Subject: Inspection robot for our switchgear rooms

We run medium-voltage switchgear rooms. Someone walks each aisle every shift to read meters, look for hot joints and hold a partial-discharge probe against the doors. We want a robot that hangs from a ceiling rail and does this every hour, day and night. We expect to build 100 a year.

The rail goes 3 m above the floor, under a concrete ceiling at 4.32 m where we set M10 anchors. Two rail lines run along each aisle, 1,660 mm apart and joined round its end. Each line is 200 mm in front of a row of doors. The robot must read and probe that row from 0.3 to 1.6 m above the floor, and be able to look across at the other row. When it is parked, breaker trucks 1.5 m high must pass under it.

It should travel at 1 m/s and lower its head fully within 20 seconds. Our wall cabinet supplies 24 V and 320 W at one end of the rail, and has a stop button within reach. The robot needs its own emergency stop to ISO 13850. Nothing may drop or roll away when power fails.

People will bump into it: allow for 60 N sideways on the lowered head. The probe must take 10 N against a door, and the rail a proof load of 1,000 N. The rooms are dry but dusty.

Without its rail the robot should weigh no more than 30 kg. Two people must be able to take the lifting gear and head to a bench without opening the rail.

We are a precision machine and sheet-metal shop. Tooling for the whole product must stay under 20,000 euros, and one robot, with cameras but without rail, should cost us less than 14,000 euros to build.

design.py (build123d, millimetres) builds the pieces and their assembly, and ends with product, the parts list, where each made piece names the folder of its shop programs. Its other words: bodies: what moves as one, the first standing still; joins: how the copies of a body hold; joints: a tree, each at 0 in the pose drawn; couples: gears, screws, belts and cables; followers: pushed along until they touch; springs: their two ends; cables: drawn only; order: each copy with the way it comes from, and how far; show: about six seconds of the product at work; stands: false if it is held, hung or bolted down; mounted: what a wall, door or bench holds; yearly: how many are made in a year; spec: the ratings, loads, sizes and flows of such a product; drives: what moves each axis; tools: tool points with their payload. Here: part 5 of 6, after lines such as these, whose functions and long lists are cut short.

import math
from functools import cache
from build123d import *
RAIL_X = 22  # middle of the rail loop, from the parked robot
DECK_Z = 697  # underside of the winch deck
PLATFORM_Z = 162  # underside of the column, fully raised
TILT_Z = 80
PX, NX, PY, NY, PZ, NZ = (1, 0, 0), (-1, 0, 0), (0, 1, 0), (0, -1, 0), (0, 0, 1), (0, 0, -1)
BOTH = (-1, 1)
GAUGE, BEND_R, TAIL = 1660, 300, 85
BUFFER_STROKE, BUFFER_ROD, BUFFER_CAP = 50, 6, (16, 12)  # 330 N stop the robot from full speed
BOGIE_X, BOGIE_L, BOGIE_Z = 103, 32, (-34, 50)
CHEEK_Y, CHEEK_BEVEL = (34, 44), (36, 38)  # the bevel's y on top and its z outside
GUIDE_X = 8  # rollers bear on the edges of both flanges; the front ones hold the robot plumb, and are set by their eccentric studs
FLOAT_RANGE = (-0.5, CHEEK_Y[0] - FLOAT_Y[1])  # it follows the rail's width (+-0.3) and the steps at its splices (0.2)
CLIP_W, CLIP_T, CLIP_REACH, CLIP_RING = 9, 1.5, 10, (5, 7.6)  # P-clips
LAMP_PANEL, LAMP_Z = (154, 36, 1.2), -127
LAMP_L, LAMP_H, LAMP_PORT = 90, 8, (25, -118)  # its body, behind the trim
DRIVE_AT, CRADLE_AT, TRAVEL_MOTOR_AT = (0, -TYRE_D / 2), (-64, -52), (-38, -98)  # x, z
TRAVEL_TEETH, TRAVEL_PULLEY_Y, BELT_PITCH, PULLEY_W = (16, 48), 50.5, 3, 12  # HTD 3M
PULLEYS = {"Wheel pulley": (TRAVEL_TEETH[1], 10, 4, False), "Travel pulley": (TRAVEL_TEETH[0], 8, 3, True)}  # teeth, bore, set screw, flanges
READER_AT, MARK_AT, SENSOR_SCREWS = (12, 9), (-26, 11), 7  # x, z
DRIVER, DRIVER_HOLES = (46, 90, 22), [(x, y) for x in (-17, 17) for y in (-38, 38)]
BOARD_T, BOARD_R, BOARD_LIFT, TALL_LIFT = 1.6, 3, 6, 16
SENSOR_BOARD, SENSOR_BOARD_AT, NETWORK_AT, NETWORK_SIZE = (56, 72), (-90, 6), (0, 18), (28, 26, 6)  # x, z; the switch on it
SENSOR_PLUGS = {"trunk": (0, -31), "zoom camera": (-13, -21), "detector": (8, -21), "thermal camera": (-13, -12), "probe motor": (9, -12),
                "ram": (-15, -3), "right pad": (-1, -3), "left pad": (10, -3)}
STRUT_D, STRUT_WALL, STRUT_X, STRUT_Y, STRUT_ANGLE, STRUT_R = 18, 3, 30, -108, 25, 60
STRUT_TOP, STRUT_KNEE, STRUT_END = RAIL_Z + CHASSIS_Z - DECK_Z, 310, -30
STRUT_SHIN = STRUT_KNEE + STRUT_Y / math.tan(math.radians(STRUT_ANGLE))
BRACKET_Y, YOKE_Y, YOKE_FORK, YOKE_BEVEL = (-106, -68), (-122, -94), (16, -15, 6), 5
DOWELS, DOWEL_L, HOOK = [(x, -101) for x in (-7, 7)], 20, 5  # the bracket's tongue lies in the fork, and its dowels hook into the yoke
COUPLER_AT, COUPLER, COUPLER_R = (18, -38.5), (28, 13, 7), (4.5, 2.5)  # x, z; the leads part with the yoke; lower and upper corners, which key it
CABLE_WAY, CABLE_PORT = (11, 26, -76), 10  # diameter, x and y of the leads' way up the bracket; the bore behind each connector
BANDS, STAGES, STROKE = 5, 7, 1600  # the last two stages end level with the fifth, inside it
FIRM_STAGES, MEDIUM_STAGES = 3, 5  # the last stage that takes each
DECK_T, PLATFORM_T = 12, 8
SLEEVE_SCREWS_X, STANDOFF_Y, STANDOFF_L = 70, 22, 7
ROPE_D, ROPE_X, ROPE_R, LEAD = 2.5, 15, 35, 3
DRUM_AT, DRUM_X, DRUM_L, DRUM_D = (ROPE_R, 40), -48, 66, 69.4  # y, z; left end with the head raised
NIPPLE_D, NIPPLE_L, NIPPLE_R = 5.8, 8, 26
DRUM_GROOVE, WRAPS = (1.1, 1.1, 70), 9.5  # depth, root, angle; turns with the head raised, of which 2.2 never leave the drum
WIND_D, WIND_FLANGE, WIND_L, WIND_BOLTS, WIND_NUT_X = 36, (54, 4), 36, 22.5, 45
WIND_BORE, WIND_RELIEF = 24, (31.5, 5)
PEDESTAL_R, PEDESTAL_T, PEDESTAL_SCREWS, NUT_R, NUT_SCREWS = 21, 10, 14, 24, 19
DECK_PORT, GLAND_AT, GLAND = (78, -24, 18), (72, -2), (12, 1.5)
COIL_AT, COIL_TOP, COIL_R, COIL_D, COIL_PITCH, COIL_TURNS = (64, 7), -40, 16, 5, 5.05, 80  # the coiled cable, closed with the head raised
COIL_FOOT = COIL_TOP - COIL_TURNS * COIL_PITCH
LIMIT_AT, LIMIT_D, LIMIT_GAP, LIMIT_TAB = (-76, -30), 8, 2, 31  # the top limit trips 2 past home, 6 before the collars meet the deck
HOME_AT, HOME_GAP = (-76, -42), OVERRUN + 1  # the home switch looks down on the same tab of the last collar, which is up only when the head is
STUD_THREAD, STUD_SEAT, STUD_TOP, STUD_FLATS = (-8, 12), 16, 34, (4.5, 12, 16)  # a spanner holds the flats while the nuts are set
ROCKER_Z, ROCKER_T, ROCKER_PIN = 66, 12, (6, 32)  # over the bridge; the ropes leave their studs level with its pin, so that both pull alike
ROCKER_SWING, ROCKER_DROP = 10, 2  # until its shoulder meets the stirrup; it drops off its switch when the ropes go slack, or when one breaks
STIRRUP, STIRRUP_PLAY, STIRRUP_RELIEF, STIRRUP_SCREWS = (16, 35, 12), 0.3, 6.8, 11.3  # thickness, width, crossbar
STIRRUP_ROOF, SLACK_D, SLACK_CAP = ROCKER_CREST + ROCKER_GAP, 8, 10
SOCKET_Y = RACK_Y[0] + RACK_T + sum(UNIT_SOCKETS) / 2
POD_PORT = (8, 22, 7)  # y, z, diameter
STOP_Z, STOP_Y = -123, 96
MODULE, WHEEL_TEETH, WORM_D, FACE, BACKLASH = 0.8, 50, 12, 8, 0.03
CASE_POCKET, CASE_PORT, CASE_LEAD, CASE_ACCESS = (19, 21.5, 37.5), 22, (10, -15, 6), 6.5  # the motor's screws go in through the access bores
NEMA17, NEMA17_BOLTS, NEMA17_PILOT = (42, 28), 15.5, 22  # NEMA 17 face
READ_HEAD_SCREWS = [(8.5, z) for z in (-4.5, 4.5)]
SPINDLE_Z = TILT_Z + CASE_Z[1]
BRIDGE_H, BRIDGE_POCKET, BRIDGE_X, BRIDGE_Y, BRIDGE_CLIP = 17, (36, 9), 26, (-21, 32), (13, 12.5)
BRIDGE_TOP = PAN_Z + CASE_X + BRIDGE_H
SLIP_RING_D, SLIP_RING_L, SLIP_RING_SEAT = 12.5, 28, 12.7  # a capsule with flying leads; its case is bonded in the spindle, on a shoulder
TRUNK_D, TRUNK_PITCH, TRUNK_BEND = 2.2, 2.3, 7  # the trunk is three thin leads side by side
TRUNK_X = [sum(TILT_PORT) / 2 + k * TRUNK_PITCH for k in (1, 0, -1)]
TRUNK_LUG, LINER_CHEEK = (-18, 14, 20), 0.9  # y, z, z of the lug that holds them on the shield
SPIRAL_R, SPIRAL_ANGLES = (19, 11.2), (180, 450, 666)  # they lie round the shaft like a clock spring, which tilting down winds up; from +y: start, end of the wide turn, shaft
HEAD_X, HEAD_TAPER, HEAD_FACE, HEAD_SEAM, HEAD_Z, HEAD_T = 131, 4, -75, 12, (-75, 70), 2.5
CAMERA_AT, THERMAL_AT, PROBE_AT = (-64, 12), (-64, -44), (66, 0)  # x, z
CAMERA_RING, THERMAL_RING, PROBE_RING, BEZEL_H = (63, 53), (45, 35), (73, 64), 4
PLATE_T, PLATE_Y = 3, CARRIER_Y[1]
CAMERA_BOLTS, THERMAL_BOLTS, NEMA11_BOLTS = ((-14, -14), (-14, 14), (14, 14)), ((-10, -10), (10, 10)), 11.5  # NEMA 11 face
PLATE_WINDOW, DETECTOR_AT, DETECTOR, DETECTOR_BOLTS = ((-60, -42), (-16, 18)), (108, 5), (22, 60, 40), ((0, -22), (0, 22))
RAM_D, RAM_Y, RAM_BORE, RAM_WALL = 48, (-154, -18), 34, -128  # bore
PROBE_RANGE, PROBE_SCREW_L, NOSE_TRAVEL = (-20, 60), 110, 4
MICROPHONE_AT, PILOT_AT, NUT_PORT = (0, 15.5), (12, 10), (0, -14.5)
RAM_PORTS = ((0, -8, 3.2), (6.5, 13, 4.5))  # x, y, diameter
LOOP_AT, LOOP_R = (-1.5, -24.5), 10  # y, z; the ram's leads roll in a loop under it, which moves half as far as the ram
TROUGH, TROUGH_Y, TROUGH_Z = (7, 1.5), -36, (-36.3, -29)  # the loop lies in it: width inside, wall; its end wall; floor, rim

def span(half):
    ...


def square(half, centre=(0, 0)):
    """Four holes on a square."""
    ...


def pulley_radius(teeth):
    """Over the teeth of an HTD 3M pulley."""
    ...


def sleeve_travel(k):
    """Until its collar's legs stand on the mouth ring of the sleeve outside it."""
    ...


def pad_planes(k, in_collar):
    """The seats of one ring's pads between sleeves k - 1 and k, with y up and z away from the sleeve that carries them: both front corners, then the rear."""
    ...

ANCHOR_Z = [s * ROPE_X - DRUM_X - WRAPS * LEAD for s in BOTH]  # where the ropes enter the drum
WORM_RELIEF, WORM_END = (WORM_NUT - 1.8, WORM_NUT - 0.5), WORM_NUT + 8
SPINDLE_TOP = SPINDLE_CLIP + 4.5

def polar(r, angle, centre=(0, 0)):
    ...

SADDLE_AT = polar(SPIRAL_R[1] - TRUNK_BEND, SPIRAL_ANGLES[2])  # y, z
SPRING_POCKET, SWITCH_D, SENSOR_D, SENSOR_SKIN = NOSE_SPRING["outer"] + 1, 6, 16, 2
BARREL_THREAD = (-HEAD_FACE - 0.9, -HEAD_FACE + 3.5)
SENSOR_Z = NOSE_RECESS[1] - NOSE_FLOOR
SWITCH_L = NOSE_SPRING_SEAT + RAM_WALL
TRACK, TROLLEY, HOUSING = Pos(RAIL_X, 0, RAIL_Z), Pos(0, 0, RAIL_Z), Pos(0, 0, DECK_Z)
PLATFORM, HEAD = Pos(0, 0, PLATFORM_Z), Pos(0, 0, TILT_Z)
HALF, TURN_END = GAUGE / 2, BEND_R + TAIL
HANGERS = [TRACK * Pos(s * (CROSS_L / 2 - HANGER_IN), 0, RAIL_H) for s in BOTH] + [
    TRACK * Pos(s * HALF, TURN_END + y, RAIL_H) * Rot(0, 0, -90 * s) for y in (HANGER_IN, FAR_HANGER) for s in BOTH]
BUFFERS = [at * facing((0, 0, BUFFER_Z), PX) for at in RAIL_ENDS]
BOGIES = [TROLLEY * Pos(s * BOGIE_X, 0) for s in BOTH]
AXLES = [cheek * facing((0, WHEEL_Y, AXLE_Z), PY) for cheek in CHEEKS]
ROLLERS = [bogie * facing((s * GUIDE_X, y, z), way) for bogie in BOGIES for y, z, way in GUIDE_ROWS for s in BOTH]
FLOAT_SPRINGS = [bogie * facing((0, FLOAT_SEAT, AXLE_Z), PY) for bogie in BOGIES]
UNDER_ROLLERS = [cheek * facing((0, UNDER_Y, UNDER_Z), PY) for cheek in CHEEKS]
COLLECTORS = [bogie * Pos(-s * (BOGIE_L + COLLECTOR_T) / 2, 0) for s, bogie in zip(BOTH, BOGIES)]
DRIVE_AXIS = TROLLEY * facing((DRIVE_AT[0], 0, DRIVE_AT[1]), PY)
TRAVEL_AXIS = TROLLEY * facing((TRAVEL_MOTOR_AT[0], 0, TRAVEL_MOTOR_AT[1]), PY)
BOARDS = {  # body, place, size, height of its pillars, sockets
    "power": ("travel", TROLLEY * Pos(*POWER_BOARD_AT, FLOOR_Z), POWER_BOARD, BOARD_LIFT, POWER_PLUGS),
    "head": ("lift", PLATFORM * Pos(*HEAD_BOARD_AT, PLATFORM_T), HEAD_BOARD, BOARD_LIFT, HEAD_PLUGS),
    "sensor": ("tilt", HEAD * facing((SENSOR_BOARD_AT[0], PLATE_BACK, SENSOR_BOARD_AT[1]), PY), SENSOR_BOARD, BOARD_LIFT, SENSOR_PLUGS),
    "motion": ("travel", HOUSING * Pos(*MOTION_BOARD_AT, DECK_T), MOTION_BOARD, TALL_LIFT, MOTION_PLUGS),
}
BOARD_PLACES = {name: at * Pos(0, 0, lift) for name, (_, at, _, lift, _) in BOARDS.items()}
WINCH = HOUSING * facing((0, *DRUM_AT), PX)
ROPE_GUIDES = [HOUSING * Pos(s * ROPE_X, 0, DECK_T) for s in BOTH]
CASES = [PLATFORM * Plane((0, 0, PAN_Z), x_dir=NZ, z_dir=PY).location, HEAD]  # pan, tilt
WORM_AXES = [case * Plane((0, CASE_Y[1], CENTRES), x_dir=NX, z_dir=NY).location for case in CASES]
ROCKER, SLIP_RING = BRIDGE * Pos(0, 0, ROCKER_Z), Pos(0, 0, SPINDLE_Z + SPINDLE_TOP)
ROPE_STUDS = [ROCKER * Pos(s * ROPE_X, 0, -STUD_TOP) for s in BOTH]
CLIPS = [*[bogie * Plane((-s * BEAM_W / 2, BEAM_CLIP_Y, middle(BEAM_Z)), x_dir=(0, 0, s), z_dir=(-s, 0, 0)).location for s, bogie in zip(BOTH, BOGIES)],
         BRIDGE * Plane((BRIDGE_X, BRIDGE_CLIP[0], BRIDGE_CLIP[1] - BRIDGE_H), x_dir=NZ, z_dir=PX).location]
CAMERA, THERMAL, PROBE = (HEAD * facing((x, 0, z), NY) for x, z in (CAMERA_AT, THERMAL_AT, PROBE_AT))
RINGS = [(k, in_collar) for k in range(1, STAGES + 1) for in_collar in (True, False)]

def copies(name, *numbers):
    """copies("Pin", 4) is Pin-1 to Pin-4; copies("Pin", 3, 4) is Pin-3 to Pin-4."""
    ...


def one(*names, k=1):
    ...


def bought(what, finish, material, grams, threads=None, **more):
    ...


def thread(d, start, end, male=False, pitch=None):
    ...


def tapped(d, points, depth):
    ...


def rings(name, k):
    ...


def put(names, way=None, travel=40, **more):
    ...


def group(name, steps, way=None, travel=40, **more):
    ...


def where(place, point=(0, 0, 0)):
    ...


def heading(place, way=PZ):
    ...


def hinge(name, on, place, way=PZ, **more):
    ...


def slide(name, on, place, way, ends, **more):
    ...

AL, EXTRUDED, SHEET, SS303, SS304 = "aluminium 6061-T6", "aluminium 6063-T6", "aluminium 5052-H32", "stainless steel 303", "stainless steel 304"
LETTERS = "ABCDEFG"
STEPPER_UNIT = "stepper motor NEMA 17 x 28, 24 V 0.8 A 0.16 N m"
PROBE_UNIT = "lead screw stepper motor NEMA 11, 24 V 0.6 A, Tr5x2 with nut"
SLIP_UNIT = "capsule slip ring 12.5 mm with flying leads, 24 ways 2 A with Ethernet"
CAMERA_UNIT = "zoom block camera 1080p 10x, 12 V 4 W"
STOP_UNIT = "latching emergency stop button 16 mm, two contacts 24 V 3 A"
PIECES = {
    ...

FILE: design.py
    "Computer": bought("fanless computer with power-line modem and switch, 24 V 10 W", "#3a3d44 paint", AL, 260, tapped(3, DRIVER_HOLES, 6)),
    "Board pillar": bought("hexagon spacer M3 x 6, male-female", "brass", "brass C360", 1.3, [thread(3, (0, 0, 0), (0, 0, -4), True), thread(3, (0, 0, BOARD_LIFT), (0, 0, 1))]),
    "Tall pillar": bought("hexagon spacer M3 x 16, male-female", "brass", "brass C360", 3, [thread(3, (0, 0, 0), (0, 0, -4), True), thread(3, (0, 0, TALL_LIFT), (0, 0, 1))]),
    "Network switch": bought("Ethernet switch module, 3 ports with magnetics, 12 V 1 W", "black plastic", "FR4", 6),
    "Limit switch": bought("plunger limit switch M8, normally closed, 24 V", "steel", SS303, 9, [thread(LIMIT_D, (0, 0, 0), (0, 0, DECK_T), True)]),
    "Slack switch": bought("plunger switch M8, normally open, 3 N, 24 V", "steel", SS303, 8, [thread(SLACK_D, (0, 0, 2), (0, 0, STIRRUP[2]), True)]),
    "Shell pillar": bought("hexagon spacer M4 x 7, male-female", "brass", "brass C360", 3, [thread(4, (0, 0, 0), (0, 0, -8), True), thread(4, (0, 0, STANDOFF_L), (0, 0, 1))]),
    "Status lamp": bought("LED light panel 154 x 36, red and green, 24 V 1 W", "#e2e3ea plastic", "PC", 14),
    "Star knob": bought("star knob 36 with stud M8 x 50 and locking patch", "black plastic", "PA6", 40, [thread(8, (0, 0, -10), (0, 0, -50), True)]),
    "Spline shaft": bought("ball spline 20, shaft with ends and keyed nut", "steel", "bearing steel 100Cr6", 350),
    "Spline nut": bought("ball spline 20, shaft with ends and keyed nut", "steel", "bearing steel 100Cr6", 250),
    "Home switch": bought("optical proximity switch M5, 24 V", "steel", SS303, 4, [thread(5, (0, 0, 0), (0, 0, DECK_T), True)]),
    "Obstacle sensor": bought("wide-angle time-of-flight sensor, 90 degrees, 4 m, 5 V 0.5 W", "black plastic", "ABS", 12),
    "Stop button": bought(STOP_UNIT, "red plastic", "PA6", 18, [thread(16, (0, 0, 0), (0, 0, -11), True, 1)]),
    "Stop nut": bought("ring nut M16x1", "black plastic", "PA6", 1, [thread(16, (0, 0, 0), (0, 0, 4), False, 1)]),
    "Magnet ring": bought("magnetic encoder ring 20 x 30 x 4", "dark grey plastic", "steel DC01", 9),
    "Read head": bought("absolute magnetic encoder read head, 14 bit, 5 V", "black plastic", "PA6", 3, [thread(3, (x, -CASE_POCKET[1], z), (x, 5.5 - CASE_POCKET[1], z)) for x, z in READ_HEAD_SCREWS]),
    "Stepper": bought(STEPPER_UNIT, "#303034 paint", AL, 184, tapped(3, square(NEMA17_BOLTS), -4.5)), "Stepper shaft": bought(STEPPER_UNIT, "steel", "steel C45", 6),
    "Rope stud": bought("swage stud M5 with flats, for 2.5 mm wire rope", "stainless steel", "stainless steel 316", 8, [thread(5, *[(0, 0, z) for z in STUD_THREAD[::-1]], True)]),
    "Slip ring": bought(SLIP_UNIT, "black plastic", "PA6", 8), "Slip ring rotor": bought(SLIP_UNIT, "black plastic", "PA6", 4),
    "Spindle circlip": bought("circlip DIN 471 20 x 1.2", "blackened steel", "spring steel", 1.5, flexible=True),
    "Zoom camera": bought(CAMERA_UNIT, "black plastic", "PC", 230, tapped(3, CAMERA_BOLTS, 7)),
    "Thermal camera": bought("thermal camera 384 x 288 with network board, 12 V 2 W", "black plastic", AL, 110, tapped(3, THERMAL_BOLTS, 7)),
    "Camera window": bought("coated glass window 38 x 2", "#1b3338 plastic", "glass", 5.7),
    "Thermal window": bought("germanium window 21 x 2", "#33343a plastic", "glass", 4),
    "Bumper pad": bought("pressure-sensitive safety pad 52 x 45, normally closed, 24 V", "black rubber", "rubber", 22),
    "End pad": bought("self-adhesive cellular rubber pad 116 x 52 x 15 with rounded edge", "black rubber", "rubber", 12),
    "Probe motor": bought(PROBE_UNIT, "#303034 paint", AL, 100, tapped(2.5, square(NEMA11_BOLTS), -5)),
    "Probe screw": bought(PROBE_UNIT, "steel", SS303, 22), "Probe nut": bought(PROBE_UNIT, "white plastic", "acetal (POM)", 2),
    "Contact switch": bought("inductive proximity switch 12 mm with M6 stud, 5 V", "steel", SS303, 9, [thread(SWITCH_D, (0, 0, 0), (0, 0, -SWITCH_L), True)]),
    "Discharge sensor": bought("passive transient earth voltage sensor 3 to 100 MHz, with coaxial lead", "brass", "brass C360", 10),
    "Discharge detector": bought("partial discharge detector, TEV and ultrasound inputs, with CAN, 12 V 1 W", "aluminium", AL, 70, tapped(3, DETECTOR_BOLTS, 7)),
    "Microphone": bought("ultrasonic microphone 40 kHz, 13 mm, with coaxial lead", "aluminium", AL, 2),
    "Pilot lamp": bought("pilot lamp 5 mm, 5 V", "#e8e2c0 plastic", "PC", 0.5),
}
for name, (teeth, bore, screw, _) in PULLEYS.items():
    PIECES[name]["threads"] = [thread(screw, (0, pulley_radius(teeth), PULLEY_W / 2), (0, 0.4 * bore, PULLEY_W / 2))]
PIECES["Winding screw"]["threads"] = [thread(WIND_D, (0, 0, WIND_FLANGE[1] + WIND_RELIEF[1]), (0, 0, WIND_L), True, LEAD)]
PIECES["Worm"]["threads"] = [thread(5, (0, 0, WORM_RELIEF[1]), (0, 0, WORM_END), True)]
PIECES["Winding nut"]["threads"] = [thread(WIND_D, (0, 0, 0), (0, 0, PEDESTAL_T), False, LEAD)]
PIECES["Probe barrel"]["threads"] = [thread(PROBE_RING[1], *[(0, 0, z) for z in BARREL_THREAD], True, 1)]
PIECES["Probe ring"]["threads"] = [thread(PROBE_RING[1], (0, 0, 0), (0, 0, 4), False, 1)]
for name in ("Beam screw", "Cradle screw", "Pod screw", "Platform screw", "Head screw", "Ram key", "Nose key", "Tray screw", "Pan case screw"):
    PIECES[name]["finish"] = "blackened steel"
for name in ("Cheek screw", "Axle screw", "Reader bracket screw", "Strut screw", "Foot screw", "Splice screw"):
    PIECES[name]["finish"] = "zinc steel"


def nth(name, k, n):
    """The k-th n copies."""
    return copies(name, n * k - n + 1, n * k)


def bogie_body(k):
    pairs = ("Cheek screw", "Under roller inner", "Roller spacer", "Wheel bearing inner", "Wheel axle", "Wheel spacer", "Axle washer", "Axle screw", "Collector screw")
    return (one("Bogie frame", "Roller hub", "Pivot pin", "Pivot screw", "Pivot spacer", "Pivot sleeve", "Pivot bearing inner", "Top bearing inner", "Collector", "Guide spring", "Carrier pin", k=k)
            + nth("Guide roller inner", 2 * k - 1, 4) + nth("Guide screw", 2 * k - 1, 4) + [c for name in pairs for c in nth(name, k, 2)])


def ring_pads(k, in_collar):
    """The copies in one ring between sleeves k - 1 and k: two corner pads, two sprung pads and their springs."""
    spring, stage = (("Pad spring", k) if k <= FIRM_STAGES else ("Medium pad spring", k - FIRM_STAGES) if k <= MEDIUM_STAGES
                     else ("Light pad spring", k - MEDIUM_STAGES))
    return nth("Collar pad" if in_collar else "Mouth pad", k, 2) + nth("Slide pad", 2 * k - in_collar, 2) + nth(spring, 2 * stage - in_collar, 2)


def ring_name(k, in_collar):
    return f"Collar {LETTERS[k - 1]}-1" if in_collar else f"Mouth ring {LETTERS[k - 2]}-1" if k > 1 else "Fixed mouth ring-1"


def case_body(k):
    return (one("Worm case", "Read head", "Worm bearing outer", "Worm retainer", "Stepper", k=k) + copies("Stepper screw", 4 * k - 3, 4 * k)
            + [c for n in ("Main bearing outer", "Read head screw", "Retainer screw") for c in copies(n, 2 * k - 1, 2 * k)])


def wheel_body(k):
    return one("Worm wheel", "Wheel screw", "Magnet ring", "Tilt spacer", k=k) + copies("Main bearing inner", 2 * k - 1, 2 * k)


def many(counts):
    return [c for name, n in counts.items() for c in copies(name, n)]


BODIES = {
    "rail": ["Cross rail-1"],
    **{f"buffer {k}": one("Buffer rod", k=k) for k in (1, 2)},
    "travel": one("Chassis", "Cradle shaft", "Spring post", "Spring post screw", "Drive spring", "Release screw", "Reader bracket", "Tag reader", "Mark sensor",
                  "Power board", "Motion board", "Strut block", "Yoke", "Strut bracket", "Star knob", "Deck", "Pedestal", "Winch bearing outer", "Winding nut", "Lift motor",
                  "Rope keeper", "Rack", "Computer", "Home switch", "Limit switch", "Fixed sleeve", "Fixed mouth ring", "Mouth plate", "Mouth rim", "Front shell", "Rear shell", "Crown",
                  "Stop button", "Stop nut", "Cable gland") + ring_pads(1, False) + nth("Board screw", 4, 4)
    + many({"Grommet": 3, "P-clip": 2, "Clip screw": 2, "Pivot beam": 2, "Pivot bearing outer": 2, "Top bearing outer": 2, "Beam screw": 8, "Cradle screw": 2,
            "Reader bracket screw": 4, "Sensor screw": 4, "Servo driver": 2, "Travel driver screw": 4, "Board pillar": 4, "Tall pillar": 4, "Board screw": 4, "Tray half": 2, "Tray screw": 4,
            "Tray trim": 2, "Status lamp": 2, "Strut block screw": 6, "Strut": 2, "Strut screw": 4, "Yoke dowel": 2, "Yoke plug": 2, "Bracket socket": 2, "Bracket screw": 4,
            "Pedestal screw": 2, "Winding nut screw": 2, "Lift motor screw": 4, "Keeper screw": 2, "Rack screw": 2, "Unit screw": 8,
            "Rope guide": 2, "Sleeve screw": 4, "Shell pillar": 4, "Shell seat": 2, "Crown screw": 2, "Pod": 2, "Pod screw": 8, "Pod window": 2, "Obstacle sensor": 2}),
    **{f"bogie {k}": bogie_body(k) for k in (1, 2)},
    **{f"roller carrier {k}": one("Roller carrier", k=k) + nth("Guide roller inner", 2 * k, 4) + nth("Guide screw", 2 * k, 4) for k in (1, 2)},
    **{f"load wheel {k}": one("Load wheel", "Wheel bearing outer", k=k) for k in range(1, 5)},
    **{f"guide roller {k}": one("Guide roller outer", k=k) for k in range(1, 17)},
    **{f"under roller {k}": one("Under roller outer", k=k) for k in range(1, 5)},
    "cradle": one("Front cheek", "Motor cheek", "Spring bar", "Travel motor", "Travel belt", "Belt guard") + many({"Guard screw": 2, "Cradle bush": 2, "Bar screw": 4, "Drive bearing outer": 2, "Travel motor screw": 4}),
    "drive wheel": one("Drive shaft", "Drive hub", "Drive tyre", "Hub screw", "Wheel pulley", "Pulley screw") + copies("Drive bearing inner", 2),
    "travel motor": one("Travel motor shaft", "Travel pulley", "Pinion screw"),
    "winch": one("Spline shaft", "Lift motor shaft", "Winch bearing inner"),
    "drum": one("Drum", "Spline nut", "Winding screw") + many({"Drum screw": 4, "Rope nipple": 2}),
    **{f"sleeve {c}": one(f"Sleeve {c}", f"Collar {c}", f"Mouth ring {c}") + ring_pads(k, True) + ring_pads(k + 1, False) for k, c in enumerate(LETTERS[:-1], 1)},
    "lift": one("Sleeve G", "Collar G", "Platform", "Rope bridge", "Rope stirrup", "Slack switch", "Slip ring rotor", "Head board", "Coil tube", "Coil funnel", "Coil cup") + one("P-clip", "Clip screw", k=3) + case_body(1)
    + ring_pads(STAGES, True) + nth("Board pillar", 2, 4) + nth("Board screw", 2, 4)
    + many({"Platform screw": 6, "Pan case screw": 4, "Bridge screw": 4, "Stirrup screw": 2}),
    "rocker": one("Rope rocker", "Rocker pin") + many({"Rope stud": 2, "Rope nut": 4}),
    **{name: one("Worm", "Worm screw", "Worm bearing inner", "Worm spacer", "Worm nut", "Stepper shaft", k=k) for k, name in ((1, "pan worm"), (2, "tilt worm"))},
    "pan": one("Pan spindle", "Pan spacer", "Spindle circlip", "Slip ring", "Lead bush", "Cable shield", "Left neck cover", "Right neck cover") + wheel_body(1) + case_body(2) + many({"Spindle screw": 4, "Neck screw": 4}),
    "tilt": one("Tilt shaft", "Port liner", "Camera plate", "Probe plate", "Zoom camera", "Thermal camera", "Head shell", "Left rear cover", "Right rear cover", "Camera ring", "Thermal ring",
                "Camera window", "Thermal window", "Camera hood", "Thermal retainer", "Probe barrel", "Probe ring", "Ram key", "Probe motor", "Sensor board", "Network switch",
                "Discharge detector", "Lead trough") + wheel_body(2) + ["Tilt spacer-3", "Plate bush-2"] + nth("Board pillar", 3, 4) + nth("Board screw", 3, 4) + copies("Tall pillar", 5, 7)
    + many({"Carrier": 2, "Carrier screw": 2, "Plate screw": 4, "Camera screw": 5, "Detector screw": 2, "Head insert": 6, "Head screw": 6, "Bumper pad": 2, "End pad": 2, "Probe motor screw": 4, "Trough screw": 2}),
    "probe screw": one("Probe screw"),
    "probe": one("Probe ram", "Nut plate", "Plate bush", "Probe nut", "Contact switch", "Nose spring", "Nose key") + many({"Ram screw": 2, "Lead nut screw": 2}),
    "nose": one("Probe nose", "Discharge sensor", "Microphone", "Pilot lamp"),
}

JOINS = [
    *[[f"Hanger post-{k}", f"Ceiling plate-{k}", "weld"] for k in range(1, 7)],  # MAG fillet
    *[[a, b, "glue"] for a, b in (
        *[("Conductor strip-1", rail) for rail in ("Cross rail-1", *copies("Rail bend", 2), *copies("Leg rail", 2))], ("Conductor bar-1", "Conductor strip-1"), ("Conductor bar-2", "Conductor strip-1"),
        ("Tag-1", "Cross rail-1"), ("Tag-2", "Leg rail-1"), ("Tag-3", "Leg rail-2"), ("Drive tyre-1", "Drive hub-1"),
        ("Mouth plate-1", "Fixed sleeve-1"), ("Mouth rim-1", "Mouth plate-1"), ("Shell seat-1", "Fixed sleeve-1"), ("Shell seat-2", "Fixed sleeve-1"),
        *[(f"{a}-{k}", f"{b}-1") for k in (1, 2) for a, b in (("Strut", "Strut block"), ("Strut", "Yoke"), ("Yoke plug", "Yoke"), ("Bracket socket", "Strut bracket"), ("Rope guide", "Deck"))],
        *[(f"{a}-{k}", f"{b}-{k}") for k in (1, 2) for a, b in (("Tray trim", "Tray half"), ("Status lamp", "Tray trim"), ("Pod window", "Pod"), ("Obstacle sensor", "Pod"), ("Magnet ring", "Worm wheel"))],
        *[one(a, "Head shell") for a in ("Camera ring", "Camera window", "Camera hood", "Thermal ring", "Thermal window", "Thermal retainer")],
        *[one(a, "Probe nose") for a in ("Discharge sensor", "Microphone", "Pilot lamp")], one("Spline nut", "Drum"), ("Cable shield-1", "Worm case-2"), one("Slip ring", "Pan spindle"), one("Port liner", "Tilt shaft"),
        *[one(a, b) for a in ("Coil funnel", "Coil cup") for b in ("Coil tube", "Sleeve G")],
        ("Bumper pad-1", "Head shell-1"), ("Bumper pad-2", "Head shell-1"), ("End pad-1", "Head shell-1"), ("End pad-2", "Head shell-1"))],
    ["Feed terminal-1", "Conductor bar-1", "solder"], ["Feed terminal-1", "Conductor bar-2", "solder"], ["Network switch-1", "Sensor board-1", "solder"],
    ["Fixed mouth ring-1", "Fixed sleeve-1", "snap"], *[[f"Mouth ring {c}-1", f"Sleeve {c}-1", "snap"] for c in LETTERS[:-1]], *[[f"Collar {c}-1", f"Sleeve {c}-1", "snap"] for c in LETTERS],
    *[[pad, ring_name(*ring), "snap"] for ring in RINGS for pad in ring_pads(*ring)[:4]],
    *[[f"Wheel bearing outer-{k}", f"Load wheel-{k}", "snap"] for k in range(1, 5)],
    *[[a, b, "press"] for a, b in (
        *[(f"Main bearing outer-{k}", f"Worm case-{(k + 1) // 2}") for k in range(1, 5)],
        *[(f"{part}-{k}", cheek) for part in ("Drive bearing outer", "Cradle bush") for k, cheek in enumerate(one("Front cheek", "Motor cheek"), 1)],
        *[(f"{a}-{k}", f"{b}-{k}") for k in (1, 2) for a, b in (("Carrier pin", "Bogie frame"), ("Pivot bearing outer", "Pivot beam"), ("Top bearing outer", "Pivot beam"), ("Worm bearing outer", "Worm case"), ("Worm bearing inner", "Worm"))],
        *[(f"{a}-{k}", f"{b}-1") for k in (1, 2) for a, b in (("Drive bearing inner", "Drive shaft"), ("Yoke dowel", "Strut bracket"))],
        *[(f"Head insert-{k}", "Head shell-1") for k in range(1, 7)],  # set with heat
        one("Winch bearing outer", "Pedestal"), one("Winch bearing inner", "Spline shaft"), one("Rocker pin", "Rope rocker"),
        *[(f"Grommet-{k}", "Chassis-1") for k in range(1, 4)],
        ("Lead bush-1", "Worm case-2"), one("Plate bush", "Nut plate"), ("Plate bush-2", "Lead trough-1"))],
]

ROPE_FEED = 2 * math.pi * ROPE_R / 360  # mm a degree
STRAIGHT = HALF - BEND_R - BOGIE_X - GUIDE_X + 6  # until the leading guide rollers meet the bend and steer into it
JOINTS = [
    slide("travel", "rail", TROLLEY, PX, (RAIL_X - STRAIGHT, RAIL_X + STRAIGHT)),  # it runs on through both bends to the buffers
    *[hinge(f"bogie {k}", "travel", at, range=[-0.15, 0.15]) for k, at in enumerate(BOGIES, 1)],  # on a straight; a bend turns them by 20
    *[hinge(f"load wheel {k}", f"bogie {(k + 1) // 2}", at) for k, at in enumerate(AXLES, 1)],
    *[slide(f"roller carrier {k}", f"bogie {k}", at, PZ, FLOAT_RANGE) for k, at in enumerate(FLOAT_SPRINGS, 1)],
    *[hinge(f"guide roller {k}", f"{'bogie' if (k - 1) % 8 < 4 else 'roller carrier'} {(k + 7) // 8}", at) for k, at in enumerate(ROLLERS, 1)],
    *[hinge(f"under roller {k}", f"bogie {(k + 1) // 2}", at) for k, at in enumerate(UNDER_ROLLERS, 1)],
    *[slide(f"buffer {k}", "rail", at, PZ, (0, BUFFER_STROKE)) for k, at in enumerate(BUFFERS, 1)],
    hinge("cradle", "travel", TROLLEY * Pos(CRADLE_AT[0], 0, CRADLE_AT[1]), PY, range=[0, 5]),
    hinge("drive wheel", "cradle", DRIVE_AXIS),
    hinge("travel motor", "cradle", TRAVEL_AXIS),
    hinge("winch", "travel", WINCH, range=[0, STROKE / ROPE_FEED]),
    slide("drum", "winch", WINCH, PZ, (0, STROKE / ROPE_FEED * LEAD / 360)),
    {"name": "lift", "type": "cord", "on": "travel", "moves": "lift", "at": where(ROPE_GUIDES[0]), "axis": list(NZ), "range": [0, STROKE]},
    *[slide(f"sleeve {c}", "travel", HOUSING, NZ, (0, sum(map(sleeve_travel, range(1, k + 1))))) for k, c in enumerate(LETTERS[:-1], 1)],  # each slides in the next
    {**hinge("rocker", "lift", ROCKER, NZ, about=list(PY), holds_by="load"), "type": "turn-slide", "range": {"slide": [0, ROCKER_DROP], "turn": list(span(ROCKER_SWING))}},
    hinge("pan", "lift", PLATFORM, range=[-180, 180]),
    hinge("pan worm", "lift", WORM_AXES[0]),
    hinge("tilt", "pan", HEAD, PX, range=[-10, 180]),  # further up, the head's brow meets the column
    hinge("tilt worm", "pan", WORM_AXES[1]),
    slide("probe", "tilt", PROBE, PZ, PROBE_RANGE),
    hinge("probe screw", "tilt", PROBE),
    slide("nose", "probe", PROBE, NZ, (0, NOSE_TRAVEL)),
]

COUPLES = [
    *[{"follows": f"load wheel {k}", "drive": "travel", "between": [f"Load wheel-{k}", "Cross rail-1"], "friction": True} for k in range(1, 5)],
    {"follows": "drive wheel", "drive": "travel", "between": one("Drive tyre", "Cross rail"), "friction": True},
    {"follows": "travel motor", "drive": "drive wheel", "between": one("Travel pulley", "Wheel pulley"), "belt": "Travel belt-1"},
    {"follows": "drum", "drive": "winch", "ratio": LEAD / 360, "between": one("Winding screw", "Winding nut")},
    {"follows": "lift", "drive": "winch", "ratio": ROPE_FEED, "drum": "Drum-1"},
    {"follows": "pan worm", "drive": "pan", "ratio": WHEEL_TEETH, "between": one("Worm", "Worm wheel")},
    {"follows": "tilt worm", "drive": "tilt", "ratio": -WHEEL_TEETH, "between": one("Worm", "Worm wheel", k=2)},
    {"follows": "probe screw", "drive": "probe", "ratio": -180, "between": one("Probe screw", "Probe nut"), "unit": True},
]


def roller_steps(first, ways):
    """Two pairs of guide rollers and their set screws."""
    return [*[put(rings("Guide roller", j), **way) for j, way in enumerate(ways, first)],
            *[put(f"Guide screw-{j}", way) for j, way in enumerate((NX, PX) * 2, first)]]


def bogie_steps(k):
    pair, inboard = ((2 * k - 1, PY, NY), (2 * k, NY, PY)), (PX, NX)[k - 1]
    steps = [put(f"Bogie frame-{k}"), put(f"Carrier pin-{k}", PY), *roller_steps(8 * k - 7, [{"path": [[0, 0, 13], [s * 3 * GUIDE_X, 0, 0]]} for s in BOTH] + [{"way": PZ}] * 2)]
    sprung = [*group(f"roller carrier {k}", [put(f"Roller carrier-{k}"), *roller_steps(8 * k - 3, [{"way": way} for way in (NZ, NZ, PZ, PZ)])], PY), put(f"Guide spring-{k}", PY)]
    steps += group(f"beam {k}", [put(f"Pivot beam-{k}"), put(rings("Top bearing", k), PZ), put(f"Pivot spacer-{k}", NZ, 60), put(rings("Pivot bearing", k), NZ),
                                 put(f"Pivot pin-{k}", NZ, 100), put(f"Pivot sleeve-{k}", PZ), put(f"P-clip-{k}", inboard), put(f"Clip screw-{k}", inboard)], NZ)
    steps += [put(f"Pivot screw-{k}", PZ, 100), put(nth("Roller spacer", k, 2), PX), *[put(rings("Under roller", j), PX) for j, _, _ in pair], put(f"Roller hub-{k}", PX)]
    for j, out, back in pair:
        steps += [put(f"Cheek screw-{j}", out, 50),
                  *group(f"load wheel {j}", [put(f"Load wheel-{j}"), put(rings("Wheel bearing", j), out), put(f"Wheel axle-{j}", back), put(f"Wheel spacer-{j}", out),
                                             *sprung * (out == PY)],
                         path=[[10 * v for v in back], [40, 0, 0]]),
                  put(f"Axle washer-{j}", out), put(f"Axle screw-{j}", out)]
    return steps + [put(f"Collector-{k}", inboard), put(nth("Collector screw", k, 2), inboard)]


def board_steps(name, way=PZ):
    k = list(BOARDS).index(name) + 1
    pillars = nth("Board pillar", k, 4) if BOARDS[name][3] == BOARD_LIFT else copies("Tall pillar", 4)
    return [put(pillars, way), put(f"{name.title()} board-1", way, 20), put(nth("Board screw", k, 4), way, 20)]


def pad_steps(k, in_collar):
    """Each pad snaps into its window, the sprung ones over their springs."""
    names, ways = ring_pads(k, in_collar), [list(plane.z_dir * 5) for plane in pad_planes(k, in_collar)]
    return [put(which, path=[way] + [[0, 0, -30]] * (not in_collar)) for which, way in zip((names[0], names[1], names[4:], names[2:4]), ways)]


def sleeve_steps(k, sleeve_, ring):
    return group(f"sleeve {k}", [put(f"{sleeve_}-1"), put(f"{ring}-1", NZ), *pad_steps(k + 1, False)], NZ, 570)


def worm_drive_steps(k):
    x, y, z = (heading(CASES[k - 1], way) for way in (PX, PY, PZ))
    minus_x, minus_y, minus_z = ([-v for v in way] for way in (x, y, z))
    return [put(f"Worm case-{k}"), *[put("Cable shield-1", minus_z, 70)] * (k == 2),
            put(rings("Worm bearing", k), minus_y), put(f"Worm retainer-{k}", minus_y), put(nth("Retainer screw", k, 2), minus_y),
            put(f"Worm-{k}", y, 80), put(f"Worm spacer-{k}", minus_y), put(f"Worm nut-{k}", minus_y),
            put(one("Stepper", "Stepper shaft", k=k), y), put(nth("Stepper screw", k, 4), minus_y, 70), put(f"Worm screw-{k}", minus_z, 60),
            put(f"Read head-{k}", minus_z), put(nth("Read head screw", k, 2), minus_y),
            *group(f"wheel {k}", [put(f"Worm wheel-{k}"), put(f"Magnet ring-{k}", x)], minus_z, 50),
            *[put("Pan spacer-1", minus_x)] * (k == 1), put(rings("Main bearing", 2 * k - 1), minus_x), put(f"Tilt spacer-{k}", x), put(rings("Main bearing", 2 * k), x)]


CRADLE_STEPS = [
    put("Motor cheek-1"), put(["Cradle bush-2"], NY), put(rings("Drive bearing", 2), NY), put(one("Travel motor", "Travel motor shaft"), NY), put(copies("Travel motor screw", 4), PY),
    *group("drive wheel", [put("Drive hub-1"), put("Drive tyre-1", NY, 60), put("Drive shaft-1", PY, 110), put("Hub screw-1", NZ)], NY),
    put("Cradle shaft-1", NY), put("Spring bar-1", NY), put(copies("Bar screw", 3, 4), PY),
    *group("front cheek", [put("Front cheek-1"), put("Cradle bush-1", PY), put(rings("Drive bearing", 1), PY)], NY, 60), put(copies("Bar screw", 2), NY),
    put(one("Wheel pulley", "Travel pulley"), PY), put(one("Pulley screw", "Pinion screw"), NZ, 25), put("Travel belt-1", in_place="wound"),
    put("Belt guard-1", PY), put(copies("Guard screw", 2), PY),
]
TROLLEY_STEPS = [
    put("Chassis-1"), put(copies("Grommet", 2), NY), put("Grommet-3", PY), put("Strut block-1", PZ, 140), put(copies("Strut block screw", 6), NZ),
    *group("struts", [put("Yoke-1"), put(copies("Yoke plug", 2), PY), put(copies("Strut", 2), PZ, 60), put("Strut screw-3", NX), put("Strut screw-4", PX)], NZ),
    put("Strut screw-1", NX), put("Strut screw-2", PX),
    put("Servo driver-1", PZ, 120), put(copies("Travel driver screw", 4), NZ), *board_steps("power"),
    put("Spring post-1", PZ, 120), put("Spring post screw-1", NZ), put("Drive spring-1", PZ, 100),
    *group("cradle", CRADLE_STEPS, PZ, 120), put("Cradle screw-1", NY), put("Cradle screw-2", PY), put("Release screw-1", PZ, 60),
    *group("reader", [put("Reader bracket-1"), put(one("Tag reader", "Mark sensor"), NY), put(copies("Sensor screw", 4), PY)], PZ, 80), put(copies("Reader bracket screw", 4), NY),
    *group("bogie 1", bogie_steps(1), PZ, 80), *group("bogie 2", bogie_steps(2), PZ, 80), put(copies("Beam screw", 4), PY), put(copies("Beam screw", 5, 8), NY),
    *[step for k, outward, way in ((1, NY, PX), (2, PY, NX))
      for step in group(f"tray {k}", [put(f"Tray trim-{k}"), put(f"Status lamp-{k}", outward), put(f"Tray half-{k}", way, 100)], way, 250)],
    put(copies("Tray screw", 2), PX), put(copies("Tray screw", 3, 4), NX),
]
HEAD_STEPS = [
    *worm_drive_steps(2), put("Lead bush-1", PY), *group("tilt shaft", [put("Tilt shaft-1"), put("Port liner-1", PY)], NX, 90), put("Wheel screw-2", NZ),
    put("Pan spindle-1", PZ), put(copies("Spindle screw", 4), PZ), put(one("Slip ring", "Slip ring rotor"), PZ, 50),
    put("Left neck cover-1", NX, 60), put("Right neck cover-1", PX, 60), put(copies("Neck screw", 2), PX), put(copies("Neck screw", 3, 4), NX),
    put("Tilt spacer-3", PX), put("Carrier-1", NX), put("Carrier-2", PX), put(copies("Carrier screw", 2), NZ),
    *group("cameras", [put("Camera plate-1"), *group("zoom camera", [put("Zoom camera-1"), put(copies("Tall pillar", 5, 7), PY)], NY), put("Thermal camera-1", NY),
                       put(copies("Camera screw", 5), PY), *board_steps("sensor", PY), put("Network switch-1", PY)], PY, 130),
    *group("probe", [put("Probe plate-1"), put(one("Probe motor", "Probe screw"), PY, 125), put(copies("Probe motor screw", 4), NY), put("Discharge detector-1", NY), put(copies("Detector screw", 2), PY),
                     put("Lead trough-1", NY), put(copies("Trough screw", 2), NY, 70), put("Plate bush-2", NY),
                     *group("ram", [put("Probe ram-1"), put("Contact switch-1", NY), put("Nut plate-1", PY), put(copies("Ram screw", 2), PY), put("Plate bush-1", PY),
                                    put("Probe nut-1", PY), put(copies("Lead nut screw", 2), PY)], NY, 100)], PX, 80),
    put(copies("Plate screw", 4), PY),
    *group("face", [put("Head shell-1"), put(copies("Head insert", 6), PY), put(one("Camera window", "Thermal window"), NY), put(one("Camera hood", "Thermal retainer"), NY),
                    put(one("Camera ring", "Thermal ring"), NY), put("Probe barrel-1", PY, 140), put("Probe ring-1", NY, 50), put(copies("Bumper pad", 2), NZ),
                    put("End pad-1", NX), put("End pad-2", PX)], NY, 190),
    put("Ram key-1", PZ), put("Nose spring-1", NY),
    *group("nose", [put("Probe nose-1"), put(one("Discharge sensor", "Microphone", "Pilot lamp"), PY)], NY), put("Nose key-1", PZ),
    put(one("Left rear cover", "Right rear cover"), PY, 60), put(copies("Head screw", 6), PY, 60),
]

PLATFORM_STEPS = [
    *worm_drive_steps(1), *group("floor", [put("Platform-1"), *board_steps("head")], NZ), put(copies("Pan case screw", 4), NZ),
    *group("head", HEAD_STEPS, NZ, 110), put("Wheel screw-1", NY), put("Spindle circlip-1", PZ),
    *group("bridge", [put("Rope stirrup-1"), put("Rope rocker-1", PX), put("Rocker pin-1", PY), put("Slack switch-1", PZ), put("Rope bridge-1", NZ), put(copies("Stirrup screw", 2), NZ)], PZ),
    put(copies("Bridge screw", 4), PZ, 110), put("P-clip-3", PX), put("Clip screw-3", PX),
    *[step for k in (1, 2) for step in group(f"rope end {k}", [put(f"Rope stud-{k}"), put(f"Rope nut-{k + 2}", NZ)], PZ, 70)], put(copies("Rope nut", 2), NZ, 10),
]
WINCH_STEPS = [
    put("Deck-1"), put(copies("Rope guide", 2), PZ), put("Cable gland-1", PZ),
    *group("drum", [put("Drum-1"), put("Rope nipple-2", NX, 50), put("Rope nipple-1", NX), put("Spline nut-1", NX, 70), put("Winding screw-1", PX), put(copies("Drum screw", 4), PX), put("Winding nut-1", PX), put("Spline shaft-1", NX, 180),
                    *group("pedestal", [put("Pedestal-1"), put(rings("Winch bearing", 1), NX)], PX), put(one("Lift motor", "Lift motor shaft"), NX)], PZ, 130),
    put(copies("Pedestal screw", 2) + copies("Winding nut screw", 2) + copies("Lift motor screw", 4), NZ), put("Rope keeper-1", PZ, 80), put(copies("Keeper screw", 2), PZ),
    put("Rack-1", NZ), put(copies("Rack screw", 2), NZ),
    put(["Computer-1", "Servo driver-2"], PY, 100), put(copies("Unit screw", 8), NY), put(one("Home switch", "Limit switch"), PZ),
    *group("bracket", [put("Strut bracket-1"), put(copies("Yoke dowel", 2), PZ), put(copies("Bracket socket", 2), NY)], PZ), put(copies("Bracket screw", 4), PZ), *board_steps("motion"),
]
COLUMN_STEPS = [
    put("Sleeve G-1"), *group("coil tube", [put("Coil tube-1"), put("Coil funnel-1", PZ), put("Coil cup-1", NZ)], path=[[-5, 0, 0], [0, 0, 430]]),
    *[step for k, c in reversed(list(enumerate(LETTERS, 1))) for step in (
        put(f"Collar {c}-1", PZ, 170), *pad_steps(k, True),
        *(sleeve_steps(k - 1, f"Sleeve {LETTERS[k - 2]}", f"Mouth ring {LETTERS[k - 2]}") if k > 1 else sleeve_steps(0, "Fixed sleeve", "Fixed mouth ring")))],
    put("Shell seat-1", PX), put("Shell seat-2", NX), put("Mouth plate-1", NZ, 300), put("Mouth rim-1", NZ, 300),
    *group("winch", WINCH_STEPS, PZ, 250), put(copies("Sleeve screw", 2), PY), put(copies("Sleeve screw", 3, 4), NY),
    put(copies("Shell pillar", 2), PX), put(copies("Shell pillar", 3, 4), NX),
    *group("platform", PLATFORM_STEPS, NZ, 130), put(copies("Platform screw", 2), NX), put(copies("Platform screw", 3, 4), PX), put(copies("Platform screw", 5, 6), PY),
    put("Front shell-1", NY, 120), *group("rear shell", [put("Rear shell-1"), put("Stop button-1", PY), put("Stop nut-1", NY)], PY, 120),
    *[step for k, way in ((1, PX), (2, NX)) for step in (put(f"Pod-{k}", way, 60), put(copies("Pod screw", 4 * k - 3, 4 * k), way, 50), put(f"Obstacle sensor-{k}", way), put(f"Pod window-{k}", way))],
    put("Crown-1", PZ, 100), put(copies("Crown screw", 2), PZ, 100),
]
ORDER = [
    put("Cross rail-1"), put("Tag-1", NY), *group("trolley", TROLLEY_STEPS, PX, 640), put("Splice rod-1", NX, 90), put("Splice rod-2", PX, 90),
    put("Rail bend-1", NX, 90), put("Rail bend-2", PX, 90), put(copies("Splice rod", 3, 4), PY, 90), put(copies("Leg rail", 2), PY, 90), put(copies("Splice screw", 24), NZ),
    put("Conductor strip-1", in_place="threaded"), put(copies("Conductor bar", 2), in_place="threaded"),  # unrolled along the web, behind the brushes
    put("Tag-2", NX), put("Tag-3", PX),
    put(copies("End stop", 2), PY), put(copies("End stop screw", 6), PY), put("Feed terminal-1", PX), put("Feed screw-1", PY),
    *[step for k in (1, 2) for step in (*group(f"buffer {k}", [put(one("Buffer", "Buffer rod", k=k)), put(f"Buffer nut-{2 * k - 1}", PY, 130)], NY, 120), put(f"Buffer nut-{2 * k}", PY, 120))],
    put(copies("Long foot", 2) + copies("Short foot", 4), PZ), put(copies("Foot screw", 12), PZ), put(copies("Post shoe", 6), PZ),
    *[step for k, at in enumerate(HANGERS, 1) for step in (*group(f"post {k}", [put(f"Hanger post-{k}"), put(f"Ceiling plate-{k}", PZ)], PZ, 80),
                                                          put(f"Post bolt-{k}", heading(at, NY)), put(nth("Shoe screw", k, 2), PZ, 90))],
    *group("column", COLUMN_STEPS, path=[[0, 0, HOOK], [0, 60, 0]]), put("Star knob-1", NY, 60),
]

# ================================================================ cables
def lead(d, *stretches, finish="black rubber"):
    """A cable through stretches of (body, place, points); at each point it heads for the next from the one before."""
    spots = [(body, Vector(where(place, p))) for body, place, points in stretches for p in points]
    ways = [((b - p).normalized() if b != p else Vector()) + ((p - a).normalized() if a != p else Vector())
            for (_, a), (_, p), (_, b) in zip([spots[0], *spots], spots, [*spots[1:], spots[-1]])]
    return {"d": d, "finish": finish, "through": [[body, list(p), [round(v, 3) for v in way.normalized()]] for (body, p), way in zip(spots, ways)]}


def bent(r, *corners):
    """Points along a lead that runs straight from corner to corner, and rounds each with that radius."""
    corners, arcs = [Vector(p) for p in corners], []
    for a, p, b in zip(corners, corners[1:], corners[2:]):
        way, out = (p - a).normalized(), (b - p).normalized()
        angle = math.acos(way.dot(out))
        start, inward, steps = p - way * r * math.tan(angle / 2), (out - way * way.dot(out)).normalized(), math.ceil(2.5 * angle)
        arcs.append([start + way * r * math.sin(angle * k / steps) + inward * r * (1 - math.cos(angle * k / steps)) for k in range(steps + 1)])
    points = [corners[0]]
    for arc in [*arcs, corners[-1:]]:
        run = arc[0] - points[-1]
        if run.length > r:
            points += [points[-1] + run.normalized() * r / 3, arc[0] - run.normalized() * r / 3]
        points += arc[run.length < r / 5:]
    return [tuple(p) for p in (*points[:-1], corners[-1])]


def over(board, name, frame, z):
    """The top of a socket on a level board, and the point over it at that height, in that frame."""
    x, y, top = where(frame.inverse() * BOARD_PLACES[board], (*BOARDS[board][4][name], BOARD_T + 6))
    return (x, y, top), (x, y, z)


def plug(board, name, rise=14):
    """From a socket on that board straight up."""
    body, (x, y), top = BOARDS[board][0], BOARDS[board][4][name], BOARD_T + 6
    return body, BOARD_PLACES[board], [(x, y, top), (x, y, top + rise / 2)]


def into(stretch):
    return *stretch[:2], stretch[2][::-1]


def trolley(*points):
    return "travel", TROLLEY, points


def housing(*points):
    return "travel", HOUSING, points


def platform(*points):
    return "lift", PLATFORM, points


def head(*points):
    return "tilt", HEAD, points


def down_strut(s):
    """Down the tube, and round to the back of its plug in the yoke."""
    x = s * STRUT_X
    return housing(*bent(STRUT_R, (x, 0, STRUT_TOP - 30), (x, 0, STRUT_KNEE), (x, STRUT_Y, STRUT_SHIN), (x, STRUT_Y, 20)), (s * 28, STRUT_Y - 3, -20),
                   *[(s * 28, *polar(14, a, (STRUT_Y + 11, -26.5))) for a in range(180, 260, 25)])


def up_bracket(s, name):
    """From its socket in the bracket to the motion board."""
    x, y, z = s * CABLE_WAY[1], CABLE_WAY[2] + 3, COUPLER_AT[1] - 1.5
    return housing(*bent(13.5, (x, YOKE_Y[1] + COUPLER[2], z), (x, y, z), (x - s, y, 50), *over("motion", name, HOUSING, 50)[::-1]))


def into_lamp(s):
    x, z = LAMP_PORT
    return trolley(*bent(9, (x, s * 65, z), (x, s * 76.5, z), (x - 16, s * 76.5, LAMP_Z + 3)))


def turns(centre, r, phase, start, lead_, count, steps=6):
    return [(centre[0] + r * math.cos(a), centre[1] + r * math.sin(a), start + lead_ * k / steps) for k in range(round(steps * count)) for a in [phase + 2 * math.pi * k / steps]]


def down_spindle(r, x, y, *corners):
    """One of the slip ring's flying leads, into the tilt drive's case."""
    return "pan", HEAD, bent(r, (x, y, SPINDLE_Z + SPINDLE_TOP - SLIP_RING_L - TILT_Z), (x, y, corners[0]), *corners[1:])


def trunk(k, lane, turn, *corners):
    """Through the shield's lug, round the shaft in a spiral, over the saddle into the bore, and on to the sensor board."""
    x, (lug, low, _), (outer, inner), (start, wide, end) = TRUNK_X[k], TRUNK_LUG, SPIRAL_R, SPIRAL_ANGLES
    spiral = [(x, *polar(outer - (outer - inner) * math.sin(math.pi / 2 * max(a - wide, 0) / (end - wide)) ** 2, a)) for a in range(start, end, 18)]
    saddle = [(x, *polar(TRUNK_BEND, end + (720 + turn - end) * n / 6, SADDLE_AT)) for n in range(7)]
    bore, r = polar(3 * TRUNK_D + 0.1, turn + 90, saddle[-1][1:]), 3 * TRUNK_D
    return (down_spindle(r, *lane, (x, lug, low)), ("pan", HEAD, spiral[:-3]),
            head(*spiral[-3:], *saddle[:-1], *bent(r, saddle[-1], (x, *bore), (-25, *bore), *corners)))


def behind_cameras(name, x, z):
    """From a socket on the sensor board through the window in its plate."""
    u, v = SENSOR_PLUGS[name]
    return plug("sensor", name, 10), head((SENSOR_BOARD_AT[0] + u + 9, 47, SENSOR_BOARD_AT[1] - v), (x - 11, 44, z), (x, 30, z), (x, PLATE_Y + 1, z))


def across_head(name, y, z):
    """On through the tilt shaft to the probe's side."""
    return *behind_cameras(name, -46 + y, 2 * z), head((-43, y + 7, z), (-34, y, z), (0, y, z), (32, y, z))


def through_clip(k, body, way):
    return body, CLIPS[k], [(way * s * CLIP_W / 2, CLIP_REACH, CLIP_RING[1] / 2) for s in BOTH]


def from_collector(k, s):
    """A loop that lets the bogie swivel, then down through the clip on its beam."""
    return (f"bogie {k + 1}", COLLECTORS[k], [(0, CHEEK_Y[1], 28), (0, 54, 16), (0, 56, -10)]), trolley((s * 79, 58, -45), (s * 78, 58, -66)), through_clip(k, "travel", -s)


def into_nose(port, end):
    """Through a port in the ram's front wall to a part in the nose."""
    wall, tip = -RAM_WALL, -RAM_Y[0]
    return ("probe", PROBE, [(*port, z) for z in (wall - 3, wall, tip - 2, tip)]), ("nose", PROBE, [(*end, SENSOR_Z)])


def rolling_loop(r, x, lift, *corners):
    """From the head through the trough's bush, back along the trough, up round the loop and in through the nut plate's bush, that far over its middle."""
    (y, z), x0, radius = LOOP_AT, PROBE_AT[0] + x, LOOP_R + lift
    return (head(*bent(r, *corners, (x0, corners[-1][1], z - radius), (x0, TROUGH_Y + 1, z - radius))),
            head((x0, y - 5, z - radius), *[(x0, *polar(radius, a, LOOP_AT)) for a in range(-90, -29, 30)]),
            ("probe", HEAD, [*[(x0, *polar(radius, a, LOOP_AT)) for a in range(30, 91, 30)], *[(x0, at, z + radius) for at in (y - 5, RAM_Y[1] - 6, RAM_Y[1] - 36, RAM_Y[1] - 40)]]))


DETECTOR_FACE, SLACK_TOP = PLATE_Y - DETECTOR[2], BRIDGE_TOP + ROCKER_Z + STIRRUP_ROOF + STIRRUP[2] + SLACK_CAP
COIL_BODIES = ["travel", *[f"sleeve {c}" for c in LETTERS[:-1]], "lift"]  # the turns spread evenly as the column runs out
COIL = [(body, HOUSING, turns(COIL_AT, COIL_R, math.pi / 2, COIL_TOP - k * count * COIL_PITCH, -COIL_PITCH, count))
        for count in [COIL_TURNS // len(COIL_BODIES)] for k, body in enumerate(COIL_BODIES)]
COIL_Y, COIL_CLIP_X, COIL_TAIL_Z = COIL_AT[1] + COIL_R, BRIDGE_X + CLIP_RING[1] / 2, DECK_Z + COIL_FOOT - PLATFORM_Z
TRUNK_WAYS = (  # down the spindle to the lug; where it leaves the saddle; out of the shaft to its socket
    ((-2, -3.5, 42, (-9, -7, 32), (-10.6, -18, 28)), 96, (-41.5, 0.5, 5.7), (-50, 22, 9), (-52, 46, 35), (-87.5, 46, 37), (-87.5, 35, 37)),
    ((-3.5, -1, 42, (-11.5, -5, 32), (-12.9, -18, 28)), 82, (-41, 2.5, 5), (-47.5, 22, 8), (-50, 48.5, 35), (-90, 48.5, 37), (-90, 35, 37)),
    ((-3.5, 2, 42, (-14, -2, 32), (-15.2, -18, 28)), 69, (-40.5, 4.5, 3.5), (-45, 22, 7), (-48, 51, 35), (-92.5, 51, 37), (-92.5, 35, 37)),
)
LAMP_WAY, MICROPHONE_WAY = ((RAM_PORTS[1][0], RAM_PORTS[1][1] + s * 0.9) for s in BOTH)

# Supply rails
#   24 V, 15 A: conductor bars, both collectors, fuse F1 and choke L1 on the power board
#     the power-line carrier is taken off ahead of the choke, and goes to the computer's modem on a pair of its own
#     the wall cabinet that feeds the bars, with its own fuse, modem and a stop button within reach from the floor, is left out
#   24 V drives, 13 A: from 24 V through the 30 A relay K1, which the controller closes after precharge and a reset, and watches for a welded contact
#     the stop button's first contact lies in K1's coil, its second in both servo drivers' torque-off inputs; either closes both spring brakes
#   12 V, 1 A (cameras, detector) and 5 V, 0.5 A: converters on the head board; 5 V, 0.5 A: converter on the motion board
# Motors, brakes and encoders
#   travel motor with brake and encoder: servo driver 1 (10 A peak) on the chassis, one hybrid cable; power, CAN and torque-off from the power board
#     it runs at full speed only with the head raised, and at 0.3 m/s in the bends
#   lift motor with brake and encoder: servo driver 2 on the rack, one hybrid cable; power down the right strut, CAN and torque-off from the motion board
#     its "up" input runs through the top limit switch, its "down" input through both safety pads, the slack-rope switch and the coiled cable, all closed in work
#   pan motor and encoder: stepper driver A1 and an input of the head board, a cable each
#   tilt motor and encoder, probe motor: drivers A2 and A3 and an input of the head board, through the slip ring
# Sensors and lamps
#   tag reader (CAN), mark sensor and both status lamps: power board, then down the left strut to the motion board
#   obstacle sensors, home and limit switches and stop button: motion board, a cable each
#   slack-rope switch, over the rocker: head board
#   both cameras: network switch on the sensor board, then one Ethernet link through trunk, slip ring and coiled cable to the computer
#   discharge sensor and microphone: a coaxial lead each to the detector beside the ram, which reports over CAN
#   safety pads, contact switch and the pilot lamp that it lights: sensor board, trunk, slip ring, head board
#   the trunk is the slip ring's own flying leads, in three sleeves: Ethernet; CAN, 12 V and 5 V; probe motor, contact switch and safety pads
# Leads are drawn through struts, gland and shafts with their crimped contacts, which are then pushed into their keyed housings.
CABLES = [
    *[lead(ROPE_D, ("travel", at, [(0, 0, 0)]), ("rocker", stud, [(0, 0, STUD_SEAT)]), finish="stainless steel") for at, stud in zip(ROPE_GUIDES, ROPE_STUDS)],
    *[lead(ROPE_D, ("drum", WINCH * Pos(0, 0, DRUM_X), turns((0, 0), ROPE_R, 0, z, LEAD, WRAPS, 12)), housing((s * ROPE_X, 0, DRUM_AT[1]), (s * ROPE_X, 0, DECK_T)), finish="stainless steel")
      for s, z in zip(BOTH, ANCHOR_Z)],
    *[lead(ROPE_D, ("drum", WINCH * Pos(0, 0, DRUM_X), [(NIPPLE_R, 0, z), (ROPE_R, 0, z)]), finish="stainless steel") for z in ANCHOR_Z],
    lead(5, *from_collector(0, -1), trolley(*bent(15, (-78.2, 58, -88), (-78.2, 58, -102), (-52, 56, -129), (44, 55, -129), (54, 51, -100), *over("power", "left collector", TROLLEY, -100)[::-1]))),
    lead(5, *from_collector(1, 1), trolley(*bent(15, (78.2, 58, -86), (78.2, 58, -94), (92, 58, -106), *over("power", "right collector", TROLLEY, -114)[::-1]))),
    lead(5, trolley(*bent(15, *over("power", "travel power", TROLLEY, -106), (52, -34, -106), (34, -44, -129), (-88, -46, -129), (-88, -27, -127)))),
    lead(3, trolley(*bent(9, *over("power", "travel driver", TROLLEY, -114), (60, -46, -114), (44, -53, -130), (-97, -54, -130), (-97, -27, -127)))),
    lead(6, trolley((-106, -27, -127), (-106, -38, -127), (-102, -53, -118), (-90, -57, -105)), ("cradle", TROLLEY, [(-76, -55, -99), (-62, -53, -98)])),
    lead(3, plug("power", "reader"), trolley((80, -42, -104), (20, -52, -76), (3, -60, -68), (1.7, -72, -68), (3, -82, -58), (8, -74, -30), (READER_AT[0], -57, -11), (READER_AT[0], -52, -1))),
    lead(3, plug("power", "mark sensor"), trolley((98, -46, -105), (78, -47, -103), (20, -48, -70), (0, -56, -68), (-1.7, -72, -68), (-5, -82, -58), (-16, -74, -30), (MARK_AT[0], -55, -10), (MARK_AT[0], -50, 5))),
    lead(3, plug("power", "front lamp"), trolley((72, -52, -111), (36, -54, -116)), into_lamp(-1)),
    lead(3, plug("power", "rear lamp"), trolley((110, -30, -108), (104, 22, -106), (60, 38, -112), (32, 52, -117)), into_lamp(1)),
    lead(4.5, trolley(*bent(13.5, *over("power", "lift power", TROLLEY, -105), (55, 24, -105), (STRUT_X, 0, -105), (STRUT_X, 0, -160))), down_strut(1)),
    lead(4.5, trolley(*bent(13.5, *over("power", "housing", TROLLEY, -97), (44, -24, -97), (12, 0, -129.5), (-STRUT_X - 2, 0, -129.5), (-STRUT_X - 1, 0, -160))), down_strut(-1)),
    *[lead(4.5, up_bracket(s, name)) for s, name in zip(BOTH, ("trolley", "lift power"))],
    lead(4.5, housing(*bent(13.5, *over("motion", "lift driver power", HOUSING, 51), (81, -28, 51), (81, -28, -256), (20, SOCKET_Y, -256), (20, SOCKET_Y, -228)))),
    lead(3, housing(*bent(9, *over("motion", "lift driver", HOUSING, 46), (36, -28, 46), (73, -26, 46), (73, -26, -10), (70, -36, -250), (11, -35, -250), (11, SOCKET_Y, -228)))),
    lead(4, housing(*bent(12, *over("motion", "computer", HOUSING, 64), (79, -20, 64), (79, -20, -20), (60, -19, -20), (14, SOCKET_Y, -20), (14, SOCKET_Y, -50)))),
    lead(6, housing((1, SOCKET_Y, -228), (1, SOCKET_Y, -240), (-9, -27, -257), (-29, -24, -260), (-50, -14, -240), (-66, 6, -170), (-68, 10, -120), (-68, 10, -98))),
    lead(3, housing(*bent(9, *over("motion", "home", HOUSING, 52), (26, HOME_AT[1], 52), (*HOME_AT, 52), (*HOME_AT, DECK_T + 6)))),
    lead(2.5, plug("motion", "top limit"), housing((-67, -34, 50), (-75, -31, 44), (*LIMIT_AT, 32), (*LIMIT_AT, DECK_T + 10))),
    *[lead(3, housing(*bent(9, *over("motion", name, HOUSING, 45), (s * 72, -14.5, 45), (s * 112, -POD_PORT[0], POD_PORT[1]), (s * 134, -POD_PORT[0], POD_PORT[1]), (s * 134, -POD_PORT[0], 11))))
      for s, name in zip(BOTH, ("left pod", "right pod"))],
    lead(3, housing(*bent(9, *over("motion", "stop", HOUSING, 52), (60, -13, 52), (86, -6, 50), (98, 20, 28), (95, 58, 26)), (86, 76, 17), (80, 79, -6), (40, 81, -90), (22, 82, -119), (7.5, 82, STOP_Z))),
    lead(COIL_D, housing(*bent(15, *over("motion", "column", HOUSING, 58), (52, -21, 58), (*GLAND_AT, 58), (*GLAND_AT, -12), (85.5, COIL_Y, COIL_TOP), (COIL_AT[0], COIL_Y, COIL_TOP))[:-1]), *COIL,
         platform(*bent(15, (COIL_AT[0], COIL_Y, COIL_TAIL_Z), (COIL_CLIP_X, COIL_Y, COIL_TAIL_Z), (COIL_CLIP_X, COIL_Y, 75)), (COIL_CLIP_X, COIL_Y, 70),
                  *bent(15, (COIL_CLIP_X, COIL_Y, 66), (COIL_CLIP_X, COIL_Y, 58.5), *over("head", "column", PLATFORM, 32)[::-1]))),
    lead(2.5, platform(*bent(7.5, (0, 0, SLACK_TOP), (0, 0, SLACK_TOP + 9), (0, -19, SLACK_TOP + 9), (0, -19, 98), *over("head", "slack rope", PLATFORM, 98)[::-1]))),
    lead(3, plug("head", "pan motor"), platform((30, -32, 36), (0, -33, 26), (-34, -22, 30), (-42, -4, 33), (-42, 5, 33))),
    lead(2, plug("head", "pan encoder"), platform((44, -36, 34), (26, -32, 24), (19, -20, 22), (19, -8, 22))),
    lead(4.2, platform(*bent(12.6, (0, -1.4, BRIDGE_TOP), (0, -1.4, 88), (28, -3, 88), *over("head", "slip ring", PLATFORM, 88)[::-1]))),
    lead(2.7, platform(*bent(8.1, (0, 2.1, BRIDGE_TOP), (0, 2.1, 84), (30, 2, 84), *over("head", "cameras", PLATFORM, 76)[::-1]))),
    lead(2.5, down_spindle(7.5, 3, 2.5, 42, (11, 6, 32), (10, 17, 16), (10, 17, CASE_LEAD[1]), (10, 40, CASE_LEAD[1]), (10, 40, 5))),
    lead(2, down_spindle(6, 3, -2, 42, (11, -6, 32), (11, -18.5, 18), (11, -18.5, 8))),
    *[lead(TRUNK_D, *trunk(k, *way)) for k, way in enumerate(TRUNK_WAYS)],
    lead(2.2, *behind_cameras("zoom camera", -54, 14), head((-57, 8, 14), (-64, PLATE_Y - TALL_LIFT, 14))),
    lead(2.2, *behind_cameras("thermal camera", -50, -12), head((-51, 11, -16), (-55, 8, -24), (-57, 7, -30))),
    lead(1.5, *behind_cameras("left pad", -56, -11), head((-62, 10, -15), (-84, 2, -22), (-97, -10, -45), (-97, -13.5, HEAD_Z[0] + 2.5))),
    lead(1.5, *across_head("right pad", -3.5, -3), head(*bent(5, (34.5, -3.5, -3), (40, -4, -3), (41, -8, -24), (54, -11, -46), (97, -13.5, -56), (97, -13.5, HEAD_Z[0] + 2.5)))),
    lead(2, *across_head("probe motor", 0, -4), head((37, 0.5, -4.5), (40, 3, -9), (40, 10, -25), (37, 20, -34), (44, 32, -32), (60, 35, -24), (64, 35, -14))),
    lead(2.5, *across_head("detector", 2, -0.5), head(*bent(7.5, (33, 2, -0.5), (40.5, 2, -0.5), (40.5, 4, 29), (DETECTOR_AT[0] - DETECTOR[0] / 2, 4, 29)))),
    lead(2, *across_head("ram", -2.5, 0), *rolling_loop(6, 0, -0.8, (33.5, -2.5, 0), (40, -2.5, 0), (40, -14, -22), (46, -50, -32)),
         ("probe", PROBE, [*[(0, NUT_PORT[1] - 0.8, z) for z in (94, 104)], (0, -3, 119), (0, 0, -RAM_WALL)])),
